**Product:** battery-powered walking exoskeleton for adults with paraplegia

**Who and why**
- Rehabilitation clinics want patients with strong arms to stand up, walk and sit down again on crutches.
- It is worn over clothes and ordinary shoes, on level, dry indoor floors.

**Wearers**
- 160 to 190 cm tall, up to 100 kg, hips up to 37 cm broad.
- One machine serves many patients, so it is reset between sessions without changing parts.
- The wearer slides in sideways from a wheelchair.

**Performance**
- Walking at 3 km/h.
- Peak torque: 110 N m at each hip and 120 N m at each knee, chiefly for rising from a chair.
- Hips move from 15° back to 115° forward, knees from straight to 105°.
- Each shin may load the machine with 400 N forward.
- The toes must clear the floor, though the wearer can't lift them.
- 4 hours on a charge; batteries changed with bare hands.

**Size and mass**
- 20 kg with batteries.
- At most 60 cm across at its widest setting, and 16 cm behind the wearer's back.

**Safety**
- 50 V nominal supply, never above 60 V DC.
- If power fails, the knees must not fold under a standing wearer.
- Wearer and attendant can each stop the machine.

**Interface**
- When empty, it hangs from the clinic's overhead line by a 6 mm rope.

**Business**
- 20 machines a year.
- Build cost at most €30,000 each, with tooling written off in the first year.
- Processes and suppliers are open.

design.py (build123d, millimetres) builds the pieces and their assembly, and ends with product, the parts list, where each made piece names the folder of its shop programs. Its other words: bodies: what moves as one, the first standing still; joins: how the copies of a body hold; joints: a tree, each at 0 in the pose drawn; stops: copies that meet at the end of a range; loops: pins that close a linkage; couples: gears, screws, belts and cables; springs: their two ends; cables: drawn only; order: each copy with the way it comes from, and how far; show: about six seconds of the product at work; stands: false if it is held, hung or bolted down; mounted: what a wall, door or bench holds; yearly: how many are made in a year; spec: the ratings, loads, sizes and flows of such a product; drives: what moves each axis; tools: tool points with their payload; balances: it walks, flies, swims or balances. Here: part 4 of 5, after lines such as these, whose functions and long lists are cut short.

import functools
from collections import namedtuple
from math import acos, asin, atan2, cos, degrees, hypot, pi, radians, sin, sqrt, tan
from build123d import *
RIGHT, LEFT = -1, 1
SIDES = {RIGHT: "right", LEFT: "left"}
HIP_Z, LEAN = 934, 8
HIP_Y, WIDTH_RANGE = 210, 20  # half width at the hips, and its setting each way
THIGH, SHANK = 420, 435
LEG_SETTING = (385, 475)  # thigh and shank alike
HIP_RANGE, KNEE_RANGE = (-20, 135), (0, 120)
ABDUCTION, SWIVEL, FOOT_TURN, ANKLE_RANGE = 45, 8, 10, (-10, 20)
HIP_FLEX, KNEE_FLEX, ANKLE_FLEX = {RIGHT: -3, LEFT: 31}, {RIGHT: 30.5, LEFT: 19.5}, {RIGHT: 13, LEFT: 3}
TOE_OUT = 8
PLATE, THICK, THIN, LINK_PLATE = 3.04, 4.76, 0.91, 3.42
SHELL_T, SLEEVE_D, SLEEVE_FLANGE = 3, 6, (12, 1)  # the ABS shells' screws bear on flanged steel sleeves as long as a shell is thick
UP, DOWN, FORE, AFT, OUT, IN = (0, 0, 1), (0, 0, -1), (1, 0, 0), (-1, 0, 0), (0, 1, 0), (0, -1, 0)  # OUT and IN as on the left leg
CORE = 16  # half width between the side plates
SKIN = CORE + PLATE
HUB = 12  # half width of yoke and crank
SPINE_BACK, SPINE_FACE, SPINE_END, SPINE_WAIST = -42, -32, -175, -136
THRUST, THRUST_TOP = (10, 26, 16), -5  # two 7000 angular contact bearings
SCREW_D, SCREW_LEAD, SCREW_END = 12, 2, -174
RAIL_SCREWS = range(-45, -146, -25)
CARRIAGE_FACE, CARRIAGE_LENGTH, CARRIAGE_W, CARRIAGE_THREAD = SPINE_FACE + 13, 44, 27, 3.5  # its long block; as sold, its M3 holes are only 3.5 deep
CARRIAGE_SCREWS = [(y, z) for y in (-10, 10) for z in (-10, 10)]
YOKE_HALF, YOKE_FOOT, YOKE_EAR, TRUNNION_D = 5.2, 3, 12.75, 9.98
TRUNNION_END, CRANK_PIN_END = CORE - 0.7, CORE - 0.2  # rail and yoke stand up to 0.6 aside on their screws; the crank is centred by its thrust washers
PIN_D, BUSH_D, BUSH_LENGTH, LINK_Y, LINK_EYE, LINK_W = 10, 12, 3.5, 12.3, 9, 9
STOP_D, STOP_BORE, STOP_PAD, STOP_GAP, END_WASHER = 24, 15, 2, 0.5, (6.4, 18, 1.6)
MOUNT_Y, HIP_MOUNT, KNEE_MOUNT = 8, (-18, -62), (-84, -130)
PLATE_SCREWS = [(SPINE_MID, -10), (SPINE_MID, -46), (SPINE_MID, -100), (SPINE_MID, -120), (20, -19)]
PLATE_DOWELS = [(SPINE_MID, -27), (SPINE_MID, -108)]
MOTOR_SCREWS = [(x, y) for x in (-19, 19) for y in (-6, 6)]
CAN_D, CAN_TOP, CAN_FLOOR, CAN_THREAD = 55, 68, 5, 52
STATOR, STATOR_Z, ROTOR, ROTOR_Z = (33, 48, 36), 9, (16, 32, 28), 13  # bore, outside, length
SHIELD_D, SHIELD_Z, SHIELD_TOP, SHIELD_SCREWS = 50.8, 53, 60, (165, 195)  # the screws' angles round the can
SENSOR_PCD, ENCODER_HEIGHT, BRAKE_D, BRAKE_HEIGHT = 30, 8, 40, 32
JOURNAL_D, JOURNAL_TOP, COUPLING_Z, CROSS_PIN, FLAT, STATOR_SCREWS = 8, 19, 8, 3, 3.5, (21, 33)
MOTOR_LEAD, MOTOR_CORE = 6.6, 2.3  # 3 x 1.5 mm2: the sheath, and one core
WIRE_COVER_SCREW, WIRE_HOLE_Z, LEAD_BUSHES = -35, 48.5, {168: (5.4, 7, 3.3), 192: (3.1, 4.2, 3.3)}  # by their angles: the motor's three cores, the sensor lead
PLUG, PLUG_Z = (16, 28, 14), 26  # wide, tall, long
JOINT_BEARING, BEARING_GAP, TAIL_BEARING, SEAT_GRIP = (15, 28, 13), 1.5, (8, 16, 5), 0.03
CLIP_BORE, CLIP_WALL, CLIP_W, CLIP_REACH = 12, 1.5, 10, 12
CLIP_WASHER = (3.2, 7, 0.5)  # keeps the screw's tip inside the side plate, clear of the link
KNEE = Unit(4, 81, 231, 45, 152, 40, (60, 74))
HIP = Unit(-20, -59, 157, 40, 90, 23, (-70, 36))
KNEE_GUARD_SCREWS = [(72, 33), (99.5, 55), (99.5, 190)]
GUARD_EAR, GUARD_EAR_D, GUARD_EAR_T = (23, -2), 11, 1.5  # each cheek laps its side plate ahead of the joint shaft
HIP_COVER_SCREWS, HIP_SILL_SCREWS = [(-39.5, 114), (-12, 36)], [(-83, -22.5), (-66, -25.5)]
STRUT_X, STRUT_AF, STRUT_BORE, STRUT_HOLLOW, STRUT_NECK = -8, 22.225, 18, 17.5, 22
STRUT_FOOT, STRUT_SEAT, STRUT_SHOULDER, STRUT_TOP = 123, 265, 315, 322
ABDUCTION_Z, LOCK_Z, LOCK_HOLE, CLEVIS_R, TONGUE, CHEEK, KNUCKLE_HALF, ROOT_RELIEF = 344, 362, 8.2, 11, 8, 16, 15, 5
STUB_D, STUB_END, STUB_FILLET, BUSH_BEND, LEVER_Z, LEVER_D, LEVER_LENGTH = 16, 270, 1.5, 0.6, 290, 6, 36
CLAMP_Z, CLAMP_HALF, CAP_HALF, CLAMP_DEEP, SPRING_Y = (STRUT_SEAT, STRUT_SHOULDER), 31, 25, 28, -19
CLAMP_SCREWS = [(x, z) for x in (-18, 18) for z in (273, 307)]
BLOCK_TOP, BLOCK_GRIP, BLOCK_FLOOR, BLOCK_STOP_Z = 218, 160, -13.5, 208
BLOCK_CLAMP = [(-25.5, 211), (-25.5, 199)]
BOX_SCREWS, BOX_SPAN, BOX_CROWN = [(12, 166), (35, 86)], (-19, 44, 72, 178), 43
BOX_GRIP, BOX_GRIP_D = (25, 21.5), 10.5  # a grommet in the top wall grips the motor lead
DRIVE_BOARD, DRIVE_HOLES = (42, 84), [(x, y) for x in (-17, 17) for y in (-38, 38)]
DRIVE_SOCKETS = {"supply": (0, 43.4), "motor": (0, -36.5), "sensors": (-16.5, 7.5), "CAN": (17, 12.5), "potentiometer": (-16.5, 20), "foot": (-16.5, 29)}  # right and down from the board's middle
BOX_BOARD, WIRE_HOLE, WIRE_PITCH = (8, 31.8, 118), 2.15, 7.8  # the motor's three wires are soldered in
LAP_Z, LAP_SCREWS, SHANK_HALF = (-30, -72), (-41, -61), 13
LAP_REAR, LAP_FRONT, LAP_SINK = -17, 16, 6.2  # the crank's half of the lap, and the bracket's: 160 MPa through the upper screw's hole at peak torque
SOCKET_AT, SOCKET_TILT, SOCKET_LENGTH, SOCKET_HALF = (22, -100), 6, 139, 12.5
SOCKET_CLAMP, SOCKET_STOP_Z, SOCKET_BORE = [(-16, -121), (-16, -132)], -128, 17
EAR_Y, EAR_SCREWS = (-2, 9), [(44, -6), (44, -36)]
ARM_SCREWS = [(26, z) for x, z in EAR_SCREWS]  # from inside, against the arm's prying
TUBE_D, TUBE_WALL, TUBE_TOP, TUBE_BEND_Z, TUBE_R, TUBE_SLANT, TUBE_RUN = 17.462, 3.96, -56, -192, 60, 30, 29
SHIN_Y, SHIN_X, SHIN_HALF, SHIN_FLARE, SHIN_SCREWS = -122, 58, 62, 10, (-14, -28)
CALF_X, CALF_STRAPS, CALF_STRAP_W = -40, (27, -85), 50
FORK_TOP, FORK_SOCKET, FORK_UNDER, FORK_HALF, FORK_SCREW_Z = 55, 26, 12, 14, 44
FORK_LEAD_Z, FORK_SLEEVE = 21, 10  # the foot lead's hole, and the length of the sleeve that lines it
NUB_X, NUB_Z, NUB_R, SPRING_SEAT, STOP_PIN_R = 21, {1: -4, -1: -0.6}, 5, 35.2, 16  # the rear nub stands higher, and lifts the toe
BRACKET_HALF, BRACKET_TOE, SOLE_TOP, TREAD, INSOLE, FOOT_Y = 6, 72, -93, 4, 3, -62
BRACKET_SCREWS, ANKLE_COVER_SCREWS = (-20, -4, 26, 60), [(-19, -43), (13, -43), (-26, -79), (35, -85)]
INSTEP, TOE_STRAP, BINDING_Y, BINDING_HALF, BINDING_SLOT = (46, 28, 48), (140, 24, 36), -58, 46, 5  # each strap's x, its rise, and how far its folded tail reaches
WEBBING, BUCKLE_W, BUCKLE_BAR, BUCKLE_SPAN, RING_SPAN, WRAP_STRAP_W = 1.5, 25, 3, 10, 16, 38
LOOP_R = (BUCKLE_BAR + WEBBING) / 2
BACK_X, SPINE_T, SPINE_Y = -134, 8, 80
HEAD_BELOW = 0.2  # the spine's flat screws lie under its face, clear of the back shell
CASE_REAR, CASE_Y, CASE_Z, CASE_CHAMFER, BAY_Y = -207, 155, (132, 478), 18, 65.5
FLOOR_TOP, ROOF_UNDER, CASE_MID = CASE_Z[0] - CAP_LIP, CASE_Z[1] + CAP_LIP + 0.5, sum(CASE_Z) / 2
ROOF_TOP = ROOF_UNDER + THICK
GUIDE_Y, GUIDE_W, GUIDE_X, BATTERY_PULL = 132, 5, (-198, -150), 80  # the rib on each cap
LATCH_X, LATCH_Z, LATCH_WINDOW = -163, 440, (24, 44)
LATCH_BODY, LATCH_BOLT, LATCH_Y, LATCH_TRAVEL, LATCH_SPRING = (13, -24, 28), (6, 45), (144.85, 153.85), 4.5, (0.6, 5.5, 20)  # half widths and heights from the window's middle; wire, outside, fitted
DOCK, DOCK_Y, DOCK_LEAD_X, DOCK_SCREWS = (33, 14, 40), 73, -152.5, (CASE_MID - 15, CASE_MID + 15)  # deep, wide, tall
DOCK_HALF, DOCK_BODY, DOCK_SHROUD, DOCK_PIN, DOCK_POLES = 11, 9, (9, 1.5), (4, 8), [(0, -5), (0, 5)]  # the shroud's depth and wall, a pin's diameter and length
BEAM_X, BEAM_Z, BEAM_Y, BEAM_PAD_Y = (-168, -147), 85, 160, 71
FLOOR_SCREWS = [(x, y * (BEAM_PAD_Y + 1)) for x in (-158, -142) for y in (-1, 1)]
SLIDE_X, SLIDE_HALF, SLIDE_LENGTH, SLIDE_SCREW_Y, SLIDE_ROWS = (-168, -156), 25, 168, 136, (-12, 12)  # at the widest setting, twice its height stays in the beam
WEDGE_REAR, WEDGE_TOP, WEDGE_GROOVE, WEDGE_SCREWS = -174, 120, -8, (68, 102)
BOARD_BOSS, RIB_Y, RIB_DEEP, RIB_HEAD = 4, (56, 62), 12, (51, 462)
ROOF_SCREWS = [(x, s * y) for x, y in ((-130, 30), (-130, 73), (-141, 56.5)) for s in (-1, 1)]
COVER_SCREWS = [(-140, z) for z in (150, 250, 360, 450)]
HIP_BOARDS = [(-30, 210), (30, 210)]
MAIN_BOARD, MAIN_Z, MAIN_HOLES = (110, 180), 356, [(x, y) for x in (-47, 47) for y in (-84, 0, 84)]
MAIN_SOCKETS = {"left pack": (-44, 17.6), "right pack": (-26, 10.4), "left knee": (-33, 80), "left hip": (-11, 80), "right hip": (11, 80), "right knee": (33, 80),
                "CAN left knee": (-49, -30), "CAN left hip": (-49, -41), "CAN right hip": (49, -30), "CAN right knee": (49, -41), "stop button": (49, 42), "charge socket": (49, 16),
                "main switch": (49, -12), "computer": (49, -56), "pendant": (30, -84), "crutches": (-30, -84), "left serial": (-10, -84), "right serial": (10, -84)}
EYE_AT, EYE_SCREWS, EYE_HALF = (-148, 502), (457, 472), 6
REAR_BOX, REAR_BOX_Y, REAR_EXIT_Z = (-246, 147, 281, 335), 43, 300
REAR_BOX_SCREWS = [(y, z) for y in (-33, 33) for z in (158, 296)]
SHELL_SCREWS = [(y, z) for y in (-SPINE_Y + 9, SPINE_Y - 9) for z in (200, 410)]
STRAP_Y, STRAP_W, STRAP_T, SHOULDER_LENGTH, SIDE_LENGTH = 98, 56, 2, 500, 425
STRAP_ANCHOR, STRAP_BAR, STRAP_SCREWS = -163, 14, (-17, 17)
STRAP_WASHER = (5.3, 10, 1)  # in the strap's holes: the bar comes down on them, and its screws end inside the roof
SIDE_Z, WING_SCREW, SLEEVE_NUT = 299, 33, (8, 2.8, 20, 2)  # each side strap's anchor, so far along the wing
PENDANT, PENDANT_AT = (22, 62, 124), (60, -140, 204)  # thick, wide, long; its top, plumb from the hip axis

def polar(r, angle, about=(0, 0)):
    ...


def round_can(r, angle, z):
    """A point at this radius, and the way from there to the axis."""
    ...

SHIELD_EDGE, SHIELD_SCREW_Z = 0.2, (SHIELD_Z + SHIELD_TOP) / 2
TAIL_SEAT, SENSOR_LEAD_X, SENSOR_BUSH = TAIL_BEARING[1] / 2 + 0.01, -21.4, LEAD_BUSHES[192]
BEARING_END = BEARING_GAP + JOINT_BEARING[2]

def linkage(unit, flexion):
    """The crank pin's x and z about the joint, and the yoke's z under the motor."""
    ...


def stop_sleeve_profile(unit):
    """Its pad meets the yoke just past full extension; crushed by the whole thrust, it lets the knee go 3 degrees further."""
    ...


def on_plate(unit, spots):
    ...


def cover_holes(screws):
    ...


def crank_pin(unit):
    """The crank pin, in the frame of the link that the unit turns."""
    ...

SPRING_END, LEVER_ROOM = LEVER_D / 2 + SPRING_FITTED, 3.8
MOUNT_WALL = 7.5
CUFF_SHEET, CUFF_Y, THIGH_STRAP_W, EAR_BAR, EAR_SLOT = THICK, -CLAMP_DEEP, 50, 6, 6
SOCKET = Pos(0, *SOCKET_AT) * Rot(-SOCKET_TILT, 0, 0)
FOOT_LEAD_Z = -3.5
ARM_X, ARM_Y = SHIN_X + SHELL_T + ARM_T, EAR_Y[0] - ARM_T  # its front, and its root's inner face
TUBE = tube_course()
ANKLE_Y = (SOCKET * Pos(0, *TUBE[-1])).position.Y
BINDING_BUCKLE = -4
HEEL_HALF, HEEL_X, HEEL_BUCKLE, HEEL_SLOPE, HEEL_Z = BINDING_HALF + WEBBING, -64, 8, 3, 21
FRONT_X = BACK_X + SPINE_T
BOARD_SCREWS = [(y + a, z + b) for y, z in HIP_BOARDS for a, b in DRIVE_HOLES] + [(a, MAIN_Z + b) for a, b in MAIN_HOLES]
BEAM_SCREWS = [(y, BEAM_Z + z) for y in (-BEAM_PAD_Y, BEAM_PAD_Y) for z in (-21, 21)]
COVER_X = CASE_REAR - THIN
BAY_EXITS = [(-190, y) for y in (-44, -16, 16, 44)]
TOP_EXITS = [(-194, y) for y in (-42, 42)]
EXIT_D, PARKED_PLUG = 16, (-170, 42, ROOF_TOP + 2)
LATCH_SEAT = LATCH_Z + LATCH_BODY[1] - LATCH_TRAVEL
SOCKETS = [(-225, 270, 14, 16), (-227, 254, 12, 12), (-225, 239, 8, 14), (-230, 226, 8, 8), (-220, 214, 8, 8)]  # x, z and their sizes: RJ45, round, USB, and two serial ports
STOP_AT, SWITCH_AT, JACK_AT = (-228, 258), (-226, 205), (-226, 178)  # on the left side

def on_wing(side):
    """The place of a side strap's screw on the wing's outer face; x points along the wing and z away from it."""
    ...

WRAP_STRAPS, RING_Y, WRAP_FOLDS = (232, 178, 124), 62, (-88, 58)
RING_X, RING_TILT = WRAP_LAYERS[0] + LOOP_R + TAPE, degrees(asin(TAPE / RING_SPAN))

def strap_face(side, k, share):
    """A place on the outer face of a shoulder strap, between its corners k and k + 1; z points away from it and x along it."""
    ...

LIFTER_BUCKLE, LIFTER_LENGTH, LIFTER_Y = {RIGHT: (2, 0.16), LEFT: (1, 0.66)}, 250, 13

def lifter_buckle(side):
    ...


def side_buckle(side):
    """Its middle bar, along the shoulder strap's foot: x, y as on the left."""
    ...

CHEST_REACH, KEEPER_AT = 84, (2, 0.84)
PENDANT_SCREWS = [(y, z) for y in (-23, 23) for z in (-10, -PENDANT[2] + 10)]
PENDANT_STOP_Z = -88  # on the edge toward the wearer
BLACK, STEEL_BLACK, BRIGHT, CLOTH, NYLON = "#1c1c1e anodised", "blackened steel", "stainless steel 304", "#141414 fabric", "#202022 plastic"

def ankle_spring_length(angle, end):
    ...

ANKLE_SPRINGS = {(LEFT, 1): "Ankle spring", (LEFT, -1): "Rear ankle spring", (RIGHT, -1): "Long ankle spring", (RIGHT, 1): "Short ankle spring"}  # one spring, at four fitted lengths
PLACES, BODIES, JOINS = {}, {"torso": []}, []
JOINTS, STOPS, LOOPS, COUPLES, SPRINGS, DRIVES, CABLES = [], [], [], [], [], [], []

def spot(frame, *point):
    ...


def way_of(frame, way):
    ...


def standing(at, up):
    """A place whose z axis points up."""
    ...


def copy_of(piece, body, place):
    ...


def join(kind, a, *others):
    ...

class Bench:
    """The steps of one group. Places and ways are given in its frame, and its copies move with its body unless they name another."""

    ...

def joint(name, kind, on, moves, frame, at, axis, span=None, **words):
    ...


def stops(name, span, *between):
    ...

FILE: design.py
def cable_clip(unit, side):
    """On the outer side plate: its eye lies ahead of its screw at the knee, and below it at the hip."""
    reach, out = Vector(1, 0, -0.4) if unit is KNEE else Vector(-0.5, 0, -1), Vector(0, side, 0)
    return Plane((unit.clip[0], side * SKIN, unit.clip[1]), reach.cross(out), out).location

def actuator(name, unit, side, carrier, output, pivot, turned, flexion, span, mount):
    """One hip or knee unit. pivot and turned: the joint's frame on the carrier and on the output; mount fits the piece that carries it."""
    kind, knee = name.split()[1].capitalize(), unit is KNEE
    rotor, yoke, rod = f"{name} rotor", f"{name} yoke", f"{name} rod"
    plates = pivot * Rot(0, unit.tilt, 0)
    motor = plates * Pos(unit.offset, 0, unit.base)
    pin_x, pin_z, slide = linkage(unit, flexion)
    b = Bench(f"{name} unit", carrier, motor)
    spinning, sliding, body = b.at(body=rotor), b.at(motor * Pos(0, 0, slide), yoke), b.at(plates)

    frame = b.put("Actuator frame")
    b.put_unit("Rail", "Carriage", yoke, DOWN, 160, moved=Pos(0, 0, slide))
    b.screw("ISO4762", 4, 12, [(SPINE_BACK + 4.5, 0, z) for z in RAIL_SCREWS], FORE)
    sleeve = b.put(f"{kind} stop sleeve", DOWN, 160)
    join("glue", sleeve, frame, b.put("Stop pad", FORE, 50, Pos(0, 0, stop_sleeve_profile(unit)[-1][1] - STOP_PAD)))
    carried_by = mount(b)
    sliding.put("Yoke", FORE)
    sliding.screw("ISO4762", 3, 6, [(CARRIAGE_FACE + YOKE_FOOT, y, z) for y, z in CARRIAGE_SCREWS], AFT)
    screw, nut = spinning.put_unit("Ball screw", "Ball nut", yoke, DOWN, 200, moved=Pos(0, 0, slide))
    outer, inner = b.put_unit("Thrust outer ring", "Thrust inner ring", rotor, UP, 45, Pos(0, 0, THRUST_TOP - THRUST[2]))
    join("press", outer, frame), join("press", inner, screw)
    spinning.put("Lock nut", UP, 30, Pos(0, 0, THRUST_TOP))
    join("glue", spinning.put("End pad", DOWN, 15, Pos(0, 0, SCREW_END)), spinning.put("End washer", DOWN, 15, Pos(0, 0, SCREW_END - END_WASHER[2])))
    spinning.screw("ISO7380", 6, 12, [(0, 0, SCREW_END - END_WASHER[2])], UP)
    shaft = spinning.put(f"{kind} rotor shaft", UP, 25)
    join("press", spinning.put("Cross pin", OUT, 20, standing((0, -8, COUPLING_Z), OUT)), shaft, screw)
    spinning.screw("ISO4026", 4, 5, [(FLAT + 5, 0, COUPLING_Z)], AFT)
    b.put("Preload shim", UP, 110)
    can = b.put("Motor housing", UP, 115)
    b.screw("ISO4762", 3, 16, [(x, y, CAN_FLOOR) for x, y in MOTOR_SCREWS], DOWN)
    stator, magnets = b.put_unit("Stator", "Rotor", rotor, UP, 100, Pos(0, 0, STATOR_Z), Pos(0, 0, ROTOR_Z - STATOR_Z))
    join("glue", magnets, shaft)
    b.screw("ISO4026", 3, 3, [(-STATOR[1] / 2 - 3, 0, z) for z in STATOR_SCREWS], FORE)
    join("press", b.put_unit("Tail outer ring", "Tail inner ring", rotor, UP, 55, Pos(0, 0, SHIELD_Z))[1], shaft)
    shield = b.put("End shield", UP, 55)
    for at, inward in (round_can(CAN_D / 2, angle, SHIELD_SCREW_Z) for angle in SHIELD_SCREWS):
        b.screw("ISO10642", 3, 8, [at], inward)
    join("glue", b.put("Sensor lead bush", UP, 20, Pos(SENSOR_LEAD_X, 0, SHIELD_TOP - SENSOR_BUSH[2])), shield)
    sensors = [(0, y * SENSOR_PCD / 2) for y in (-1, 1)]
    top, clocked = SHIELD_TOP + BRAKE_HEIGHT * knee, Rot(0, 0, 90 * knee)
    if knee:
        join("glue", b.put_unit("Brake body", "Brake hub", rotor, UP, 45, Pos(0, 0, SHIELD_TOP), Pos(0, 0, 6))[1], shaft)
        b.screw("ISO4762", 3, 30, [(x, y, top - 8) for x, y in sensors], DOWN)
    join("glue", b.put_unit("Encoder head", "Encoder hub", rotor, UP, 20, Pos(0, 0, top) * clocked, Pos(0, 0, 1.5))[1], shaft)
    b.at(motor * clocked).screw("ISO7380", 3, 14, [(x, y, top + ENCODER_HEIGHT) for x, y in sensors], DOWN)
    b.put(f"{kind} motor cap", UP, 50)
    for piece, angle in zip(("Lead bush", "Sensor lead bush"), LEAD_BUSHES):
        at, inward = round_can(CAN_D / 2, angle, WIRE_HOLE_Z)
        join("glue", b.put(piece, tuple(-v for v in inward), 10, standing(at, inward)), can)
    cover = b.put("Wire cover", UP, 130)
    b.screw("ISO4762", 3, 10, [(WIRE_COVER_SCREW, 0, 1)], DOWN)
    socket = b.put("Motor socket", AFT, 12)
    join("snap", socket, cover), join("press", b.put(f"{kind} motor plug", AFT, 10), socket)

    across = lambda y, x=0, z=0: standing((x, y, z), OUT)
    c = Bench(f"{name} crank", output, turned)
    crank = c.put("Knee crank" if knee else f"{SIDES[side].capitalize()} hip crank")
    for y in (-1, 1):
        outer, inner = c.put_unit("Joint outer ring", "Joint inner ring", carrier, (0, y, 0), 15, across(BEARING_GAP if y > 0 else -BEARING_END))
        join("press", outer, crank)
        if y < 0:
            c.at(body=carrier).put("Mid spacer", OUT, 25, across(-BEARING_GAP))
    join("press", c.put("Crank pin", OUT, 35, across(-CRANK_PIN_END, *crank_pin(unit))), crank)

    at_yoke = Vector(unit.offset, 0, unit.base + slide)
    links = []
    for y in (-1, 1):
        r = Bench(f"{name} link {'ab'[y > 0]}", rod, plates * Plane(at_yoke + Vector(0, y * LINK_Y - LINK_PLATE * (y < 0), 0), Vector(pin_x, 0, pin_z) - at_yoke, OUT).location)
        links.append(r.put(f"{kind} link"))
        join("press", links[-1], *[r.put("Link bush", UP, 8, Pos(x, 0, (LINK_PLATE - BUSH_LENGTH) / 2)) for x in (0, unit.link)])
        body.put_group(r, (0, y, 0), 20)
        if y < 0:
            body.put_group(c, OUT, 60)
    for x, z in on_plate(unit, PLATE_DOWELS):
        join("press", body.put("Plate dowel", OUT, 45, across(-18, x, z)), frame)
    for y in (-1, 1):
        for piece in ("Side spacer", "Thrust washer"):
            body.put(piece, (0, y, 0), 15, standing((0, y * CORE, 0), (0, -y, 0)))
    wiper, track = b.at(plates, output).put_unit("Potentiometer wiper", "Potentiometer track", carrier, (0, side, 0), 15, standing((0, side * HUB, 0), (0, side, 0)), Pos(0, 0, 1.5))
    join("glue", wiper, crank)
    covers = KNEE_GUARD_SCREWS if knee else HIP_COVER_SCREWS + HIP_SILL_SCREWS
    for y, hand in ((-1, "Right"), (1, "Left")):
        plate = body.put(f"{hand} {kind.lower()} plate", (0, y, 0), 20)
        body.screw("ISO10642", 3, 8, [(x, y * SKIN, z) for x, z in on_plate(unit, PLATE_SCREWS)], (0, -y, 0))
        if y == side:
            join("glue", track, plate)
    for piece, screws, way in [("Knee guard", covers, (0.35, 0, -1))] if knee else [("Hip cover", HIP_COVER_SCREWS, FORE), ("Hip sill", HIP_SILL_SCREWS, DOWN)]:
        body.with_inserts(piece, cover_holes(screws), way, 130 if knee else 40)
    for y in (-1, 1):
        body.screw("ISO10642", 3, 10, [(x, y * SKIN, z) for x, z in covers], (0, -y, 0))
        if knee:
            body.screw("ISO7380", 3, 4, [(GUARD_EAR[0], y * (SKIN + GUARD_EAR_T), GUARD_EAR[1])], (0, -y, 0))
    body.put("Joint shaft", (0, side, 0), 50, standing((0, 0, 0), (0, -side, 0)))
    body.put("Shaft cap", (0, -side, 0), 20, standing((0, 0, 0), (0, -side, 0)))
    clip = body.at(plates * cable_clip(unit, side))
    clip.put("Cable clip", UP, 20)
    clip.put("Clip washer", UP, 10, Pos(0, 0, 2 * CLIP_WALL))
    clip.screw("ISO7380", 3, 6, [(0, 0, 2 * CLIP_WALL + CLIP_WASHER[2])], DOWN)

    ends = [round(linkage(unit, f)[2] - slide, 2) for f in span[::-1]]
    joint(name, "hinge", carrier, output, pivot, (0, 0, 0), OUT if knee else IN, [f - flexion for f in span])
    joint(yoke, "slide", carrier, yoke, motor, (0, 0, slide), UP, ends)
    joint(rod, "hinge", yoke, rod, motor, (0, 0, slide), OUT)
    joint(rotor, "hinge", carrier, rotor, motor, (0, 0, 0), UP)
    LOOPS.append({"between": [rod, output], "at": spot(plates, pin_x, 0, pin_z), "axis": way_of(plates, OUT)})
    COUPLES.append({"follows": rotor, "drive": yoke, "ratio": -360 / SCREW_LEAD, "between": [screw, nut], "unit": True})
    # The torques hold at the linkage's mean arm, and the speeds at its longest. The drive holds the joint's peak down where the arm is longer.
    # The knee keeps its peak from 19 to 104 degrees, where rising from a chair asks for it. The arm shortens toward the ends, to 81 N m at the straight knee, 103 at its 120 degrees and 63 at the hip's -20
    DRIVES.append({"joint": name, "by": [stator, magnets], "rated": 60 if knee else 56, "peak": 120 if knee else 110, "speed": 290 if knee else 330, "brake": knee})
    return b, carried_by, crank, motor


TORSO = Pos(0, 0, HIP_Z) * Rot(0, LEAN, 0)
Leg = namedtuple("Leg", "hip thigh shank socket lower_socket lower_shank foot hip_motor knee_motor")
LEGS, BOARDS = {}, {}


def leg_raised(side):
    """The foot comes off the floor before the leg is set longer or the ankle runs."""
    return {f"{SIDES[side]} hip": 60 - HIP_FLEX[side]}


def threaded(bench, strap, strap_place, eye, eye_place, way):
    """Puts a buckle or ring, and the strap whose bight is sewn shut round its bar."""
    hardware = bench.put(eye, way, 20, eye_place)
    name = bench.put(strap, place=strap_place, in_place="threaded")
    join("sew" if eye == "Buckle" else "tie", hardware, name)
    return name


def taped(bench, cloth, *tapes):
    join("sew", cloth, *[bench.put(tape, in_place="wound") for tape in tapes])


def build_foot(side, word, hand, shank, foot):
    sided = lambda x, y, z: (x, side * y, z)
    f = Bench(f"{word} foot", f"{word} foot", foot)
    bracket = f.put("Ankle bracket")
    join("press", f.put("Ankle bush", OUT, 20, standing((0, -BRACKET_HALF, 0), OUT)), bracket)
    f.put("Ankle cover", sided(*OUT), 15, Pos(0, side * BRACKET_HALF - THIN * (side < 0), 0))
    f.screw("ISO7380", 3, 6, [sided(x, BRACKET_HALF + THIN, z) for x, z in ANKLE_COVER_SCREWS], sided(*IN), locked=True)
    plate = f.put(f"{hand} foot plate", DOWN, 20)
    f.screw("ISO7380", 5, 12, [(x, 0, SOLE_TOP - THICK) for x in BRACKET_SCREWS], UP)
    join("glue", plate, *[f.put("Foot sensor", UP, 20, Pos(x, side * FOOT_Y, SOLE_TOP)) for x in (-30, TOE_STRAP[0] - 2)])
    join("glue", f.put(f"{hand} insole", UP, 30), plate)
    turned_round, straps = Rot(0, 0, 0 if side == LEFT else 180), []
    for piece, (x, rise, _) in (("Instep strap", INSTEP), ("Toe strap", TOE_STRAP)):
        s = f.at(foot * Pos(x, side * BINDING_Y, SOLE_TOP) * turned_round)
        straps.append(threaded(s, piece, Pos(), "Buckle", Pos(0, BINDING_BUCKLE, rise + LOOP_R) * Rot(0, 0, 90), UP))
        join("glue", straps[-1], plate)  # where it runs between plate and tread
    h = f.at(foot * Pos(0, side * BINDING_Y, SOLE_TOP + HEEL_Z) * Rot(0, HEEL_SLOPE, 0) * Rot(0 if side == LEFT else 180, 0, 0))
    join("sew", threaded(h, "Heel tab", Pos(), "Buckle", Plane((HEEL_BUCKLE, -HEEL_HALF - LOOP_R, 0), AFT, IN).location, IN), *straps)
    join("sew", h.put("Heel strap", in_place="threaded"), *straps)
    join("glue", f.put(f"{hand} tread", DOWN, 20), plate)

    lower = f"{word} lower shank"
    ankle = shank * Pos(0, side * ANKLE_Y, -SHANK)
    a = Bench(f"{word} ankle", lower, ankle * turned_round)
    fork = a.put("Ankle fork")
    join("glue", a.put("Foot lead bush", IN, 15, standing((0, -FORK_HALF, FORK_LEAD_Z), OUT)), fork)
    for x in (-1, 1):
        length = ankle_spring_length(ANKLE_FLEX[side], x)
        spring = a.at(ankle).put(ANKLE_SPRINGS[side, x], DOWN, 50, Pos(x * NUB_X, 0, SPRING_SEAT - length))
        SPRINGS.append({"copy": spring, "from": [lower, spot(ankle, x * NUB_X, 0, SPRING_SEAT)], "to": [f"{word} foot", spot(ankle, x * NUB_X, 0, SPRING_SEAT - length)]})
    a.put_group(f, DOWN, 50)
    pins = [a.put(piece, OUT, 30, standing((0, -FORK_HALF, z), OUT)) for piece, z in (("Ankle pin", 0), ("Ankle stop pin", -STOP_PIN_R))]
    join("press", fork, *pins)
    a.put("Ankle boot", UP, 95)
    tube = copy_of("Shank tube", lower, shank * turned_round * SOCKET)
    a.step([tube], UP, 50)
    join("glue", tube, fork)
    a.screw("ISO7380", 5, 30, [(0, FORK_HALF + 2, FORK_SCREW_Z)], IN)
    span = [v - ANKLE_FLEX[side] for v in ANKLE_RANGE]
    ankle_joint = lambda: stops(joint(f"{word} ankle", "hinge", lower, f"{word} foot", ankle, (0, 0, 0), IN, span, after=leg_raised(side)), span, pins[1], bracket)
    return a, tube, ankle_joint


def build_shin_cuff(side, socket):
    socket.put("Shin arm", (0, -side, 0), 30, Pos() if side == LEFT else Pos(0, 0, sum(z for _, z in EAR_SCREWS)) * Rot(180, 0, 0))
    socket.screw("ISO4762", 5, 12, [(x, side * (EAR_Y[1] - 5.2), z) for x, z in EAR_SCREWS], (0, -side, 0))
    socket.screw("ISO10642", 5, 14, [(x, side * ARM_Y, z) for x, z in ARM_SCREWS], (0, side, 0))
    c = socket.at(socket.frame * Pos(0, side * SHIN_Y, 0))
    shell = c.put("Shin shell", AFT, 70)
    c.sleeved_screws([(SHIN_X + SHELL_T, 0, z) for z in SHIN_SCREWS], FORE)
    join("glue", c.put("Shin pad", AFT, 70), shell)
    straps = []
    for z in CALF_STRAPS:
        s = c.at(c.frame * Pos(0, 0, z) * Rot(0 if side == LEFT else 180, 0, 0))
        straps.append(s.put("Calf strap", in_place="wound"))
        taped(s, straps[-1], "Calf loop tape", "Calf hook tape")
    join("sew", shell, *straps), join("sew", c.put("Calf pad", in_place="threaded"), *straps)


def build_leg(side, main):
    word, hand = SIDES[side], SIDES[side].capitalize()
    sided = lambda x, y, z: (x, side * y, z)
    out, inward, turned_round = sided(*OUT), sided(*IN), Rot(0, 0, 0 if side == LEFT else 180)
    unit, link, knuckle, strut, upper, lower = (f"{word} {n}" for n in ("hip unit", "hip link", "knuckle", "strut", "thigh", "shank"))
    hip = TORSO * Pos(0, side * HIP_Y, 0)
    thigh = hip * Rot(0, -HIP_FLEX[side], 0) * Pos(0, 0, -THIGH)
    shank = thigh * Rot(0, KNEE_FLEX[side], 0)
    socket = shank * Pos(0, side * SOCKET_AT[0], SOCKET_AT[1]) * Rot(-side * SOCKET_TILT, 0, 0)
    lower_socket = socket * Rot(0, 0, side * TOE_OUT)
    lower_shank = lower_socket * socket.inverse() * shank
    foot = lower_shank * Pos(0, side * ANKLE_Y, -SHANK) * Rot(0, -ANKLE_FLEX[side], 0)
    stem = thigh * Pos(STRUT_X, 0, 0)

    # Hip unit on its width slide
    def wedge(b):
        name = b.at(hip).put(f"{hand} hip wedge", AFT, 40)
        b.screw("ISO4762", 5, 16, [(SPINE_BACK - MOUNT_WALL, y, z) for z in HIP_MOUNT for y in (-MOUNT_Y, MOUNT_Y)], FORE)
        return name
    width = joint(f"{word} hip width", "slide", "torso", unit, hip, (sum(SLIDE_X) / 2, 0, BEAM_Z), out, [-WIDTH_RANGE, WIDTH_RANGE])
    width_joint = JOINTS[-1]
    h, _, hip_crank, hip_motor = actuator(f"{word} hip", HIP, side, unit, link, hip, thigh * Pos(0, 0, THIGH), HIP_FLEX[side], HIP_RANGE, wedge)
    slide = h.at(TORSO).put("Width slide", inward, 20, Pos() if side == LEFT else Pos(0, 0, 2 * BEAM_Z) * Rot(180, 0, 0))
    h.at(hip).screw("ISO4762", 6, 30, [sided(sum(SLIDE_X) / 2, CORE - 6.2, z) for z in WEDGE_SCREWS], inward, BRIGHT)
    main.put_group(h, out, 135)
    rows = [(SLIDE_X[0] - 1.6, side * SLIDE_SCREW_Y, BEAM_Z + z) for z in SLIDE_ROWS]
    for row in rows:
        main.put("Slide washer", AFT, 10, standing(row, FORE))
    clamps = main.screw("ISO4762", 6, 22, rows, FORE)
    width_joint["holds_by"] = [f"Slide washer-{len(PLACES['Slide washer'])}", slide]
    stops(width, [-WIDTH_RANGE, WIDTH_RANGE], clamps[0], slide)

    # Swivel and thigh cuff on the strut
    s = Bench(f"{word} swivel", strut, stem * turned_round)
    strut_copy = s.put("Thigh strut")
    join("press", strut_copy, s.put("Swivel bush", UP, 60, Pos(0, 0, STUB_END + 1)), s.put("Swivel collar bush", UP, 20, Pos(0, 0, STRUT_TOP)))
    knuckle_copy = s.at(body=knuckle).put("Abduction knuckle", UP, 65)
    lever = s.at(body=knuckle).put("Lever pin", IN, 40, standing((0, STRUT_AF / 2 - 0.6, LEVER_Z), IN))
    join("press", lever, knuckle_copy)
    block = s.put("Cuff block", IN, 30)
    cap = s.put("Cuff cap", OUT, 30)
    s.screw("ISO4762", 4, 12, [(x, 4.5, z) for x, z in CLAMP_SCREWS], IN, BRIGHT)
    join("clamp", strut_copy, block, cap)
    for x in (-1, 1):
        spring = s.put("Swivel spring", (x, 0, 0), 30, standing((x * LEVER_D / 2, SPRING_Y, LEVER_Z), (x, 0, 0)))
        s.put("Spring plug", (x, 0, 0), 10, standing((x * SPRING_END, SPRING_Y, LEVER_Z), (x, 0, 0)))
        SPRINGS.append({"copy": spring, "from": [strut, spot(s.frame, x * SPRING_END, SPRING_Y, LEVER_Z)], "to": [knuckle, spot(s.frame, x * LEVER_D / 2, SPRING_Y, LEVER_Z)]})
    t = s.at(stem)
    cuff = t.put(f"{hand} thigh cuff", inward, 30)
    t.screw("ISO7380", 4, 14, [sided(x, CUFF_Y - CUFF_SHEET, z) for x, z in CLAMP_SCREWS], out)
    sleeve = t.put(f"{hand} thigh sleeve", in_place="wound")
    join("glue", cuff, sleeve, t.put(f"{hand} thigh pad", UP, 150))
    band = t.put(f"{hand} thigh strap", in_place="threaded")
    join("sew", band, sleeve)
    taped(t, band, f"{hand} thigh loop tape", f"{hand} thigh hook tape")

    joint(f"{word} lock pin", "slide", link, f"{word} lock pin", stem, (0, 0, LOCK_Z), FORE, [0, 2 * CHEEK + 6], comes_out=True)
    pin_joint = JOINTS[-1]
    spread = joint(f"{word} abduction", "hinge", link, knuckle, stem, (0, 0, ABDUCTION_Z), (side, 0, 0), [0, ABDUCTION], after={f"{word} lock pin": 2 * CHEEK + 6, f"{word} hip": 90 - HIP_FLEX[side]})
    spread_joint = JOINTS[-1]
    stops(spread, [0, ABDUCTION], hip_crank, knuckle_copy)
    stops(joint(f"{word} thigh turn", "hinge", knuckle, strut, stem, (0, 0, LEVER_Z), UP, [-SWIVEL, SWIVEL]), [-SWIVEL, SWIVEL], lever, strut_copy)
    setting = [v - THIGH for v in LEG_SETTING]
    length = joint(f"{word} thigh length", "slide", strut, upper, stem, (0, 0, BLOCK_TOP), DOWN, setting, after=leg_raised(side))
    length_joint = JOINTS[-1]

    # Knee unit on its block, with the shank bracket
    def thigh_block(b):
        name = b.at(thigh).put(f"{hand} thigh block", AFT, 40)
        b.screw("ISO4762", 5, 16, [(SPINE_BACK - MOUNT_WALL, y, z) for z in KNEE_MOUNT for y in (-MOUNT_Y, MOUNT_Y)], FORE)
        return name
    k, block, _, knee_motor = actuator(f"{word} knee", KNEE, side, upper, lower, thigh, shank, KNEE_FLEX[side], KNEE_RANGE, thigh_block)
    t = k.at(thigh)
    bracket = k.at(socket, lower).put(f"{hand} shank bracket", (1, 0, -3), 60)
    join("glue", k.at(socket, lower).put("Sensor lead bush", AFT, 10, standing((-SHANK_HALF, 0, FOOT_LEAD_Z), FORE)), bracket)
    k.at(shank, lower).screw("ISO4762", 6, 25, [(LAP_REAR + LAP_SINK, 0, z) for z in LAP_SCREWS], FORE)
    t.put_group(s, UP, 110)
    t.screw("ISO4762", 5, 25, [sided(x, CORE - 5.2, z) for x, z in BLOCK_CLAMP], inward)
    stops(length, setting, t.screw("ISO7380", 4, 8, [sided(STRUT_X, -CORE, BLOCK_STOP_Z)], out)[0], strut_copy)
    length_joint["holds_by"] = [block, strut_copy]
    box = Bench(f"{word} thigh box", upper, thigh)
    box.put(f"{hand} thigh box")
    box.put("Motor lead grommet", UP, 10, standing(sided(*BOX_GRIP, BOX_SPAN[3]), DOWN))
    bx, by, bz = BOX_BOARD
    box.put("Drive board", inward, 30, Plane(sided(bx, by + 1.6, bz), (side, 0, 0), inward).location)
    BOARDS[f"{word} knee"] = upper, PLACES["Drive board"][-1]
    box.screw("TAPPING", 2.9, 9.5, [sided(bx + x, by, bz + z) for x, z in DRIVE_HOLES], out)
    t.put_group(box, out, 30)
    t.screw("ISO7380", 3, 30, [sided(x, BOX_CROWN - 2, z) for x, z in BOX_SCREWS], inward, BRIGHT)

    # Lower shank, foot and shin cuff
    a, tube, ankle_joint = build_foot(side, word, hand, lower_shank, foot)
    so = k.at(socket, lower)
    so.put_group(a, DOWN, 100)
    so.screw("ISO4762", 4, 18, [sided(x, SOCKET_HALF - 4.2, z) for x, z in SOCKET_CLAMP], inward)
    stop = so.screw("ISO7380", 4, 6, [sided(0, SOCKET_HALF, SOCKET_STOP_Z)], inward)[0]
    build_shin_cuff(side, so)
    setting, toe = [v - SHANK for v in LEG_SETTING], [side * TOE_OUT - FOOT_TURN, side * TOE_OUT + FOOT_TURN]
    name = joint(f"{word} shank setting", "turn-slide", lower, f"{word} lower shank", socket, (0, 0, -SOCKET_LENGTH), DOWN, {"slide": setting, "turn": toe}, holds_by=[bracket, tube], after=leg_raised(side))
    stops(name + ".slide", setting, stop, tube), stops(name + ".turn", toe, stop, tube)
    ankle_joint()

    # The leg hangs on the hip's tongue
    m = main.at(stem, knuckle)
    m.put_group(k, DOWN, 60)
    m.put("Abduction pin", FORE, 42, standing((0, 0, ABDUCTION_Z), FORE))
    m.put("Pin clip", out, 20, Plane((-CHEEK - 1.025, 0, ABDUCTION_Z), inward, FORE).location)
    pin = main.at(stem, f"{word} lock pin").put("Lock pin", FORE, 42, standing((0, 0, LOCK_Z), FORE))
    spread_joint["holds_by"], pin_joint["holds_by"] = [pin, hip_crank], [pin, knuckle_copy]
    LEGS[side] = Leg(hip, thigh, shank, socket, lower_socket, lower_shank, foot, hip_motor, knee_motor)


def build_torso(main):
    main.put("Spine plate")
    b = Bench("beam", "torso", TORSO)
    b.put("Hip beam")
    floor = b.put("Floor plate", UP, 20)
    b.screw("ISO10642", 4, 12, [(x, y, FLOOR_TOP) for x, y in FLOOR_SCREWS], DOWN)
    main.put_group(b, AFT, 30)
    main.screw("ISO10642", 6, 18, [(FRONT_X - HEAD_BELOW, y, z) for y, z in BEAM_SCREWS], AFT)
    roof = main.put("Roof plate", UP, 20)
    main.screw("ISO7380", 4, 14, [(x, y, ROOF_TOP) for x, y in ROOF_SCREWS], DOWN)
    main.put("Lifting eye", UP, 45)
    main.screw("ISO10642", 6, 18, [(FRONT_X - HEAD_BELOW, 0, z) for z in EYE_SCREWS], AFT)
    for x, y in BAY_EXITS:
        main.put("Floor grommet", DOWN, 10, standing((x, y, FLOOR_TOP - PLATE), UP))
    *_, parking = [main.put("Roof grommet", UP, 10, standing((x, y, ROOF_TOP), DOWN)) for x, y in [*TOP_EXITS, PARKED_PLUG[:2]]]
    join("press", main.put("Crutch plug", UP, 20, Pos(*PARKED_PLUG)), parking)
    facing_back = lambda y, z: Plane((BACK_X - BOARD_BOSS, y, z), IN, AFT).location
    main.put("Main board", AFT, 30, facing_back(0, MAIN_Z))
    BOARDS["main"] = "torso", PLACES["Main board"][-1]
    for word, (y, z) in zip(SIDES.values(), HIP_BOARDS):
        main.put("Drive board", AFT, 30, facing_back(y, z))
        BOARDS[f"{word} hip"] = "torso", PLACES["Drive board"][-1]
    main.screw("ISO7380", 3, 8, [(BACK_X - BOARD_BOSS - 1.6, y, z) for y, z in BOARD_SCREWS], FORE)
    for side in SIDES:
        main.put("Dock plug", AFT, 30, Pos(BACK_X, side * DOCK_Y, CASE_MID) * Rot(180 * (side == RIGHT), 0, 0))
    main.screw("ISO7380", 3, 8, [(BACK_X - 3, side * DOCK_Y, z) for side in SIDES for z in DOCK_SCREWS], FORE)
    return floor, roof


def close_bay(main):
    """Once the legs' leads are plugged in."""
    r = Bench("rear box", "torso", TORSO)
    box = r.put("Rear box")
    join("glue", r.put("Computer", FORE, 45), box)  # on foam tape
    on_side = lambda at, y=REAR_BOX_Y: Plane((at[0], y, at[1]), UP, OUT).location
    r.put("Button nut", FORE, 30, on_side(STOP_AT, REAR_BOX_Y - 6))
    r.put("Stop button", OUT, 35, on_side(STOP_AT))
    join("snap", r.put("Main switch", OUT, 25, on_side(SWITCH_AT)), box)
    r.put("Charge socket", OUT, 20, on_side(JACK_AT))
    r.put("Socket nut", IN, 14, on_side(JACK_AT, REAR_BOX_Y - 6))
    c = Bench("bay cover", "torso", TORSO)
    c.put("Bay cover")
    c.put("Grommet", AFT, 10, standing((COVER_X, 0, REAR_EXIT_Z), FORE))
    c.put_group(r, AFT, 30)
    c.screw("TAPPING", 2.9, 9.5, [(CASE_REAR, y, z) for y, z in REAR_BOX_SCREWS], AFT)
    main.put_group(c, AFT, 90)
    for side in SIDES:
        main.screw("ISO7380", 3, 6, [(x, side * (RIB_Y[1] + THIN), z) for x, z in COVER_SCREWS], (0, -side, 0), locked=True)

def build_battery(side, main, floor, roof):
    name, over = f"{SIDES[side]} battery", Pos(0, 0, 2 * CASE_MID) * Rot(180, 0, 0)
    c = Bench(name, name, TORSO * (Pos() if side == LEFT else over))
    case = c.put("Battery case")
    join("glue", c.put("Battery pack", IN, 100, Pos(CASE_REAR + THIN, 102.5, CASE_MID) * Rot(0, 0, 180)), case)
    joint(name, "slide", "torso", name, TORSO, (LATCH_X, side * GUIDE_Y, FLOOR_TOP), AFT, [0, BATTERY_PULL], comes_out=True, after={})
    drawer = JOINTS[-1]
    for hand, frame in ((LEFT, c.frame), (RIGHT, c.frame * over)):
        latch_name = f"{SIDES[side]} {'upper' if hand == side else 'lower'} latch"
        e = Bench(f"{latch_name} cap", name, frame)
        cap = e.put(f"{SIDES[hand].capitalize()} case cap")
        l = Bench(latch_name, latch_name, frame * Pos(LATCH_X, hand * sum(LATCH_Y) / 2, LATCH_Z))
        latch, seat = l.put("Latch"), LATCH_SEAT - LATCH_Z
        spring = l.at(body=name).put("Latch spring", DOWN, 25, Pos(0, 0, seat))
        e.put_group(l, (0, hand, 0), 20)
        if hand == LEFT:
            join("glue", e.put("Dock socket", OUT, 20, Pos(BACK_X, DOCK_Y, CASE_MID)), cap)
        c.put_group(e, (0, 0, hand), 200)
        join("glue", cap, case), join("glue", c.at(l.frame, latch_name).put("Latch button", (0, hand, 0), 12, Rot(0, 0, 180 * (hand == RIGHT))), latch)
        SPRINGS.append({"copy": spring, "from": [name, spot(l.frame, 0, 0, seat)], "to": [latch_name, spot(l.frame, 0, 0, seat + LATCH_SPRING[2])]})
        stops(joint(latch_name, "slide", name, latch_name, l.frame, (0, 0, 0), DOWN, [0, LATCH_TRAVEL]), [0, LATCH_TRAVEL], latch, cap)
        drawer["after"][latch_name] = LATCH_TRAVEL
        drawer["holds_by"] = [latch, roof if hand == side else floor]
    join("glue", c.put("Battery strap", in_place="wound"), case)  # on hook and loop
    main.put_group(c, AFT, 100, aside={copy: [LATCH_TRAVEL * v for v in way_of(TORSO, (0, 0, way))] for end, way in (("upper", -1), ("lower", 1)) for copy in BODIES[f"{SIDES[side]} {end} latch"]})


def build_harness(main):
    shell = main.put("Back shell", FORE, 40)
    main.sleeved_screws([(FRONT_X, y, z) for y, z in SHELL_SCREWS], AFT)
    for side, word in SIDES.items():
        s, hand = Bench(f"{word} shoulder", "torso", TORSO), word.capitalize()
        strap = s.put(f"{hand} shoulder strap", place=Pos(0, side * STRAP_Y, 0))
        join("glue", s.put(f"{hand} shoulder pad", OUT, 70, Pos(0, side * STRAP_Y, 0)), strap)
        x, y = side_buckle(side)
        for buckle in (lifter_buckle(side), Plane((x, side * y, SIDE_Z), (0, side, 0), FORE).location):
            join("sew", threaded(s.at(TORSO * buckle), "Buckle tab", Pos(-BUCKLE_SPAN, 0, 0), "Buckle", Pos(), UP), strap)
        join("sew", s.put(f"{hand} lifter strap", place=Pos(0, side * STRAP_Y + LIFTER_Y, 0), in_place="threaded"), strap)
        if side == RIGHT:
            join("sew", s.at(TORSO * strap_face(side, *KEEPER_AT)).put("Cord keeper", UP, 15, Pos(0, -12, 0)), strap)
        chest = s.at(TORSO * strap_face(side, 2, 0.62) * Rot(0, 0, 180 * (side == LEFT)))
        join("sew", chest.put("Chest strap", UP, 15), strap, chest.put(f"Chest buckle {'tongue' if side == RIGHT else 'socket'}", UP, 15, Pos(0, CHEST_REACH, WEBBING)))
        main.put_group(s, UP, 60)
        for y in STRAP_SCREWS:
            main.put("Strap washer", UP, 10, Pos(STRAP_ANCHOR, side * STRAP_Y + y, ROOF_TOP))
        main.put("Strap bar", UP, 10, Pos(STRAP_ANCHOR, side * STRAP_Y, ROOF_TOP + STRAP_WASHER[2]))
        main.screw("ISO7380", 5, 10, [(STRAP_ANCHOR, side * STRAP_Y + y, ROOF_TOP + STRAP_WASHER[2] + THICK) for y in STRAP_SCREWS], DOWN, BRIGHT)
        w = main.at(TORSO * on_wing(side))
        w.put("Sleeve nut", DOWN, 10, Pos(0, 0, -SHELL_T))
        anchor = w.put("Side strap anchor", UP, 10)
        w.screw("ISO7380", 5, 8, [(0, 0, PLATE)], DOWN)
        join("tie", main.put(f"{hand} side strap", in_place="threaded"), anchor)
    join("glue", main.put("Back pad", in_place="wound"), shell)  # on hook and loop, and pulled off to reach the screws behind it
    flaps = [main.put(f"{word.capitalize()} wrap flap", in_place="wound") for word in SIDES.values()]
    join("sew", shell, *flaps)
    for z in WRAP_STRAPS:
        w = main.at(TORSO * Pos(0, 0, z))
        taped(w, flaps[0], "Flap loop tape"), taped(w, flaps[1], "Flap hook tape")
        ring = Plane((RING_X, RING_Y, 0), IN, FORE).location * Rot(0, -RING_TILT, 0)
        join("sew", threaded(w, "Ring tab", ring * Pos(-RING_SPAN, 0, 0) * Rot(0, RING_TILT, 0), "D ring", ring, FORE), flaps[1])
        strap = w.put("Wrap strap", in_place="threaded")
        join("sew", strap, flaps[0])
        taped(w, strap, "Wrap strap tape")


HANGING = Pos(0, 0, HIP_Z) * Pos(*PENDANT_AT)
EYE = (TORSO * Pos(EYE_AT[0], 0, EYE_AT[1])).position
TETHER = Pos(EYE.X, 0, HIP_Z)


def build_pendant(main):
    p = Bench("pendant", "pendant", HANGING)
    front = p.put("Pendant front")
    join("glue", front, p.put("Display", AFT, 20), p.put("Keypad", FORE, 10))
    p.put("Cord sleeve", AFT, 15)
    stop = Bench("pendant stop", "pendant", HANGING * Plane((0, PENDANT[1] / 2, PENDANT_STOP_Z), UP, OUT).location)
    stop.put("Pendant stop button")
    stop.put("Pendant button nut", DOWN, 20, Pos(0, 0, -6))
    p.put_group(stop, AFT, 25)
    p.put("Pendant back", AFT, 20)
    p.screw("TAPPING", 2.9, 9.5, [(-3, y, z) for y, z in PENDANT_SCREWS], FORE)
    main.put_group(p, FORE, 40)
    joint("pendant cord", "ball", "torso", "pendant", HANGING, (0, 0, 0), DOWN, slack=True)


def build_tether(main):
    """The carabiner belongs to the overhead safety line."""
    main.at(TETHER).put("Carabiner", UP, 20, Pos(1, 0, 0))


MAIN = Bench("main", "torso", TORSO)
DECKS = build_torso(MAIN)
for s in SIDES:
    build_leg(s, MAIN)
close_bay(MAIN)
for s in SIDES:
    build_battery(s, MAIN, *DECKS)
build_harness(MAIN)
build_pendant(MAIN)
build_tether(MAIN)

# ================================================================ Cables
def cable(d, *stretches, finish="black rubber"):
    """stretches: (body, frame, points). Each point heads from the one before it to the one after."""
    points = [(body, Vector(spot(frame, *p))) for body, frame, spots in stretches for p in spots]
    heading = lambda i: ((points[min(i + 1, len(points) - 1)][1] - points[i][1]).normalized() if i + 1 < len(points) else Vector()) + ((points[i][1] - points[i - 1][1]).normalized() if i else Vector())
    CABLES.append({"d": d, "finish": finish, "through": [[body, [round(v, 1) for v in p], [round(v, 3) for v in heading(i).normalized()]] for i, (body, p) in enumerate(points)]})


def coiled(course, radius=9, pitch=9):
    """Points of a coil wound round this course."""
    line = Edge.make_spline([Vector(p) for p in course])
    count, points = int(line.length / pitch * 5), []
    for i in range(count + 1):
        centre, along = line @ (i / count), line % (i / count)
        across = along.cross(Vector(OUT)).normalized()
        points.append(tuple(centre + (across * cos(2 * pi * i / 5) + along.cross(across) * sin(2 * pi * i / 5)) * radius))
    return points


# Supply: two 25.2 V packs in series, 50 V, 30 A at the peak, each through its dock to its plug of the main board, behind the main fuse. The processor measures each pack by itself.
#   Drive rail, 50 V: through the main board's power switch and a 15 A fuse each to the four drive boards, whose ceramics carry the bridge's ripple. A motor takes 10 A rated and 20 A at the peak.
#   Charging: a 48 V, 5 A mains adapter feeds the main board's charger through the charge socket, a 7 A fuse and a surge diode, with the machine on or off; it wakes the processor, which holds the drives off.
#   Balancing, 1.8 A: a half bridge and coil on the packs' mid point move charge from the fuller pack to the other.
#   12 V, 1 A: the main board's converter, turned on by the main switch, for the computer; 5 V and 3.3 V for logic, pendant and sensors. Each drive board has the same.
# Stop loop, 5 V: through the pendant's stop button and the rear box's to the power switch and, in the CAN leads, to every drive board.
#   Open, it turns the gate drivers off and breaks the brakes' current without any processor, though the motors may still feed the rail.
# Each motor: its drive board's bridge, by the motor lead, 3 x 1.5 mm2. Its Hall sensors and encoder, and at the knees its 12 V brake: that board, by the sensor lead. Both leads share the motor's plug.
# Each potentiometer: its drive board, by the potentiometer lead. Heel and toe sensors: the knee's drive board, by the foot lead through the shank tube.
# Drive boards: supply lead and CAN lead from the main board; a bridge in each knee's CAN plug ends the bus there. Pendant: coiled cord from the main board.
# Computer, stop button, main switch, charge socket: leads through the bay cover. The trunk's lean: the main board's inertial sensor.
# The crutches and arm bands, with their sensors, go on the crutch plug; they are loose kit, and are left out
def from_socket(board, name, rise=16):
    """A lead's first stretch: out of its plug, square to the board; a drive board's supply plug lies flat, and leaves over the lower edge."""
    x, y = (MAIN_SOCKETS if board == "main" else DRIVE_SOCKETS)[name]
    return *BOARDS[board], [(x, -y, 5.2), (x, -y - rise, 5.2)] if name == "supply" else [(x, -y, 4.5), (x, -y, rise)]


def to_socket(board, name, rise=16):
    body, frame, points = from_socket(board, name, rise)
    return body, frame, points[::-1]


def to_motor(body, frame, y):
    rear = SPINE_BACK - 1.3 - PLUG[2]
    return body, frame, [(rear - 5, y, PLUG_Z - 4), (rear + 1, y, PLUG_Z - 4)]


def motor_leads(body, frame, knee):
    """From the socket, the three cores through one bush and the sensor lead through the other, to the stator's end; from there up to the brake and encoder."""
    top, (power, sensors) = STATOR_Z + STATOR[2], LEAD_BUSHES
    for d, angle, (aside, up) in [*[(MOTOR_CORE, power, polar(1.4, a)) for a in (90, 210, 330)], (3, sensors, (0, 0))]:
        z = WIRE_HOLE_Z + up
        cable(d, (body, frame * Rot(0, 0, angle), [(r, aside, h) for r, h in ((38.4 + up, WIRE_HOLE_Z - 12), (35.3 + up / 2, z - 3.6), (CAN_D / 2, z), (24, z), (STATOR[0] / 2, top + d / 2 + 1 + up / 2))]))
    cable(2.5, (body, frame, [(SENSOR_LEAD_X, 0, top), (SENSOR_LEAD_X, 0, SHIELD_TOP + BRAKE_HEIGHT * knee), (SENSOR_LEAD_X + 1.5, 0, SHIELD_TOP + BRAKE_HEIGHT * knee + 6)]))


def motor_cores(board, rise, stretch):
    """Up from the drive board's three pads, round a bend, and along this stretch into the end of the motor lead's sheath."""
    (body, frame), (x, y), r = BOARDS[board], DRIVE_SOCKETS["motor"], 3.5 * MOTOR_CORE
    onward = [Vector(spot(frame.inverse() * stretch[1], *p)) for p in stretch[2]]
    for k in (-1, 0, 1):
        pad, aside = Vector(x + k * WIRE_PITCH, -y, 1.6), Vector(1.2 * k, 0, 2 * abs(k) - 1.3)
        way = Vector(onward[0].X - pad.X, onward[0].Y - pad.Y).normalized()
        bend = [pad + way * r * (1 - cos(radians(a))) + Vector(0, 0, rise + r * sin(radians(a))) for a in (0, 30, 60)]
        cable(MOTOR_CORE, (body, frame, [tuple(p) for p in (pad, *bend, *[p + aside for p in onward])]))


def through_clip(body, pivot, unit, side, lift):
    """On the way down the leg; lift: from the middle of the clip's eye, away from the plate."""
    way = -side if unit is KNEE else side
    return body, pivot * Rot(0, unit.tilt, 0) * cable_clip(unit, side), [(way * x, CLIP_REACH, CLIP_BORE / 2 + CLIP_WALL + lift) for x in (-CLIP_W / 2, CLIP_W / 2)]


for s, word in SIDES.items():
    leg, hip, knee, unit, thigh = LEGS[s], f"{word} hip", f"{word} knee", f"{word} hip unit", f"{word} thigh"
    on = lambda body, frame, *points: (body if body == "torso" else f"{word} {body}", frame, [(x, s * y, z) for x, y, z in points])
    motor_leads(unit, leg.hip_motor, False), motor_leads(thigh, leg.knee_motor, True)
    # Down the leg: supply, then CAN, clipped at hip and knee; their loop on the thigh pays out the length setting
    cable(7, from_socket("main", knee, 22), on("torso", TORSO, (-184, 42, 240), (-190, 42, 150), (-190, 42, 105), (-194, 75, 58), (-188, 150, 44)),
          on("hip unit", leg.hip, (-174, 10, 42), (-135, 25, 18)), through_clip(unit, leg.hip, HIP, s, -2.2), on("hip unit", leg.hip, (-26, 27, 0)), on("hip link", leg.thigh, (3, 28, 388), (-4, 24, 350)),
          on("strut", leg.thigh, (-20, 22, 312), (-31, 18, 265)), on("thigh", leg.thigh, (-25, 23, 218), (12, 28, 202), (58, 27, 186), (86, 25, 125)), through_clip(thigh, leg.thigh, KNEE, s, -2.2),
          on("thigh", leg.thigh, (53, 25, 36), (21, 27, 37)), to_socket(knee, "supply", 10))
    cable(4, from_socket("main", f"CAN {knee}"), on("torso", TORSO, (-184, 52, 340), (-190, 48, 240), (-190, 47.6, 150), (-190, 47.6, 108), (-193, 80, 64), (-187, 152, 50)),
          on("hip unit", leg.hip, (-173, 11, 48), (-134, 29, 22)), through_clip(unit, leg.hip, HIP, s, 3.5), on("hip unit", leg.hip, (-22, 31, 5)), on("hip link", leg.thigh, (9, 28, 389), (2, 24, 350)),
          on("strut", leg.thigh, (-14, 23, 312), (-26, 22, 265)), on("thigh", leg.thigh, (-23, 29, 222), (12, 34, 204), (57, 33, 187), (85, 31, 125)), through_clip(thigh, leg.thigh, KNEE, s, 3.5),
          on("thigh", leg.thigh, (52, 30, 43), (27, 26, 50), (18.5, 22, 72), (18, 20, 88)), to_socket(knee, "CAN", 10))
    # Hip motor, its sensors and the hip's potentiometer
    motor_cores(hip, 14, on("torso", TORSO, (-167, 28, 228), (-170, 25.5, 217)))
    cable(MOTOR_LEAD, on("torso", TORSO, (-169.5, 26, 219), (-176, 21, 195), (-188, 18.6, 152), (-190, 18.6, 128), (-194, 24, 70), (-186, 62, 12), (-180, 120, 24)),
          on("hip unit", leg.hip, (-197, -48, 48), (-203, -17, 94), (-198, -7, 111), (-187, -3, 121)), to_motor(unit, leg.hip_motor, -2.5 * s))
    cable(3, from_socket(hip, "sensors"), on("torso", TORSO, (-184, 11, 165), (-190, 11.7, 128), (-201, 16, 80), (-194, 70, 24), (-190, 130, 50)), on("hip unit", leg.hip, (-207, -34, 70), (-205, -4, 106), (-189, 3, 121)), to_motor(unit, leg.hip_motor, 3.5 * s))
    cable(2.5, from_socket(hip, "potentiometer"), on("torso", TORSO, (-191, 13, 170), (-193.6, 13.6, 128), (-186, 17, 60), (-172, 80, 14), (-165, 160, 22)),
          on("hip unit", leg.hip, (-150, 12, 16), (-120, 22, 38), (-60, 22, 40), (-12, 21, 36), (3, 15, 28), (2, 14.7, 16)))
    # Knee motor, its sensors and brake, and the knee's potentiometer
    motor_cores(knee, 2, on("thigh", leg.thigh, (23, 21, 162), (*BOX_GRIP, 173)))
    cable(MOTOR_LEAD, on("thigh", leg.thigh, (*BOX_GRIP, 171), (*BOX_GRIP, 183), (14, 20.5, 209), (9.5, 23, 231), (12, 17.5, 243.5), (18.5, 10.5, 250), (27.5, 4.5, 251.5)), to_motor(thigh, leg.knee_motor, 2.5 * s))
    cable(3, from_socket(knee, "sensors", 10), on("thigh", leg.thigh, (30, 21, 140), (36, 21, 178), (33, 20, 213), (27, 6, 232), (28, -3, 246)), to_motor(thigh, leg.knee_motor, -3.5 * s))
    cable(2.5, from_socket(knee, "potentiometer", 10), on("thigh", leg.thigh, (4, 21, 82), (3, 21, 68), (-4, 21, 44), (-10, 15, 26), (-6, 14.7, 15)))
    # Foot sensors; the coil in the tube pays out the length setting
    cable(1.8, from_socket(knee, "foot", 9), on("thigh", leg.thigh, (-1, 22, 80), (-2, 24, 68), (-12, 24, 42), (-18, 24, 8)), on("shank", leg.shank, (-16, 22, -35), (-18, 22, -80)),
          on("shank", leg.socket, (-18, 0, FOOT_LEAD_Z + 2), (-13, 0, FOOT_LEAD_Z), (-7, 0, FOOT_LEAD_Z), (-1, 0, -10), (0, 0, -30)), on("lower shank", leg.lower_socket, (0, 0, TUBE_TOP), *coiled([(0, 0, TUBE_TOP - 12), (0, 0, TUBE_BEND_Z + 15)], 3.6, 17), *[(0, *p) for p in TUBE[1:7]]),
          on("lower shank", leg.lower_shank * Pos(0, s * ANKLE_Y, -SHANK), (3.6, 0, FORK_SCREW_Z), (0, 1, FORK_SOCKET + 2), (0, -0.5, FORK_LEAD_Z + 1.5), (0, FORK_SLEEVE - FORK_HALF, FORK_LEAD_Z), (0, -FORK_HALF, FORK_LEAD_Z), (0, -FORK_HALF - 3.5, 14), (0, -FORK_HALF - 3, 0)),
          on("foot", leg.foot, (0, -FORK_HALF - 2, -32), (0, -7.5, -56), (0, -7.5, SOLE_TOP + 14), (-3, -13, SOLE_TOP + 5.5), (-14, -32, SOLE_TOP + 2.5), (-24, -46, SOLE_TOP + 2)))
    cable(1, on("foot", leg.foot, (-16, FOOT_Y, SOLE_TOP + 0.6), (TOE_STRAP[0] - 22, FOOT_Y, SOLE_TOP + 0.6)))
    # Pack to dock, dock to main board, and the hip drive's supply and CAN
    cable(7, on("battery", TORSO, (-178, 122, CASE_MID), (-174, 100, CASE_MID), (BACK_X - DOCK[0] - DOCK_BODY / 2, DOCK_Y + DOCK[1] / 2, CASE_MID)))
    rise = [(-168, 40, 302), (-186, 40, 316), (-180, 43, 336)] if s == LEFT else [(-166, 28, 312), (-184, 0, 335), (-178, -22, 345)]
    cable(7, on("torso", TORSO, (DOCK_LEAD_X, RIB_Y[1] - 2, CASE_MID), (DOCK_LEAD_X - 1, 54, CASE_MID), *rise), to_socket("main", f"{word} pack", 22))
    cable(7, from_socket("main", hip, 22), on("torso", TORSO, (-180, 18, 254), (-186, 30, 200), (-185, 30, 157), (-164, 30, 136)), to_socket(hip, "supply", 10))
    cable(3, from_socket("main", f"CAN {hip}"), on("torso", TORSO, (-176, 55, 350), (-174, 54, 250)), to_socket(hip, "CAN"))
# Two serial leads from the computer's side sockets, with a service loop, to the main board
for (x, z, w, h), (s, word), low in zip(SOCKETS[3:], SIDES.items(), (92, 52)):
    cable(3, ("torso", TORSO, [(x, -REAR_BOX_Y + 4, z), (x, -REAR_BOX_Y - 3, z), (x - 2, -REAR_BOX_Y - 12, z - 14), (x - 2, -REAR_BOX_Y - 7, 170), (x, -REAR_BOX_Y - 5, 135), (-214, -52, 112), (-204, -30, low),
                               (-186, 13.6 * s - 4, low + 14), (-186.4, 13.6 * s, 128), (-194, 8 * s, 220), (-180, 12 * s, 410)]), to_socket("main", f"{word} serial"))
# To the rear box
for name, y, inside in (("computer", -3, [(COVER_X - 5, -8, 292), (COVER_X - 9, -10, 270)]), ("stop button", 0, [(COVER_X - 8, 6, 296), (-224, 13, 276), (STOP_AT[0], REAR_BOX_Y - 26, STOP_AT[1])]),
                        ("main switch", 3, [(COVER_X - 5, 12, 292), (-213, 15, 260), (-215, 18, 222), (SWITCH_AT[0], REAR_BOX_Y - 17, SWITCH_AT[1])]),
                        ("charge socket", 3, [(COVER_X - 5, 14, 294), (-213, 20, 260), (-213, 21, 198), (JACK_AT[0], REAR_BOX_Y - 13, JACK_AT[1])])):
    cable(3.5 if name == "charge socket" else 2.5, from_socket("main", name), ("torso", TORSO, [(-190, y - 6, REAR_EXIT_Z + 6), (COVER_X, y, REAR_EXIT_Z), *inside]))
# The pendant's coiled cord, over the right shoulder, and the crutch sensors' coiled lead, its plug parked on the roof
KEEPER = (strap_face(RIGHT, *KEEPER_AT) * Pos(0, -12, 14)).position
cable(3, from_socket("main", "pendant"), ("torso", TORSO, [(-186, -40, 455), (*TOP_EXITS[0], ROOF_TOP)] + coiled([(-196, -44, 504), (-193, -56, 560), (-170, -76, 592), (-120, -100, 586), (-69, -110, 547), (-43, -110, 482), tuple(KEEPER), (KEEPER.X, KEEPER.Y, 392)])
          + [(-17, -122, 350)]), ("torso", HANGING, [(-3, 0, 40)]), ("pendant", HANGING, [(0, 0, 12), (0, 0, -8), (4, 0, -22)]))
for z in (-2, 2):  # the stop loop's two cores go on from the cord's terminals on the display
    cable(1.5, ("pendant", HANGING, [(4, 2 * z, -40), (-2, 2 * z, -48), (-2, 2 * z - 2, PENDANT_STOP_Z + 12), (0, PENDANT[1] / 2 - 26, PENDANT_STOP_Z + z), (0, PENDANT[1] / 2 - 20, PENDANT_STOP_Z + z)]))
cable(3, from_socket("main", "crutches"), ("torso", TORSO, [(-186, 40, 455), (*TOP_EXITS[1], ROOF_TOP)] + coiled([(-196, 44, 504), (-196, 46, 550), (-186, 50, 585)]) + [(-172, 52, 590), (-166, 50, 560)]),
      ("torso", TORSO * Pos(*PARKED_PLUG), [(0, 0, 40), (0, 0, 20)]))
# The tether, hitched through the lifting eye and round the carabiner
HITCH = [(0, 2, 28), (0, 10, 13), (0, 7, 3), (0, -7, 3), (0, -10, 13), (0, -2, 28), (0, 0, 50)]
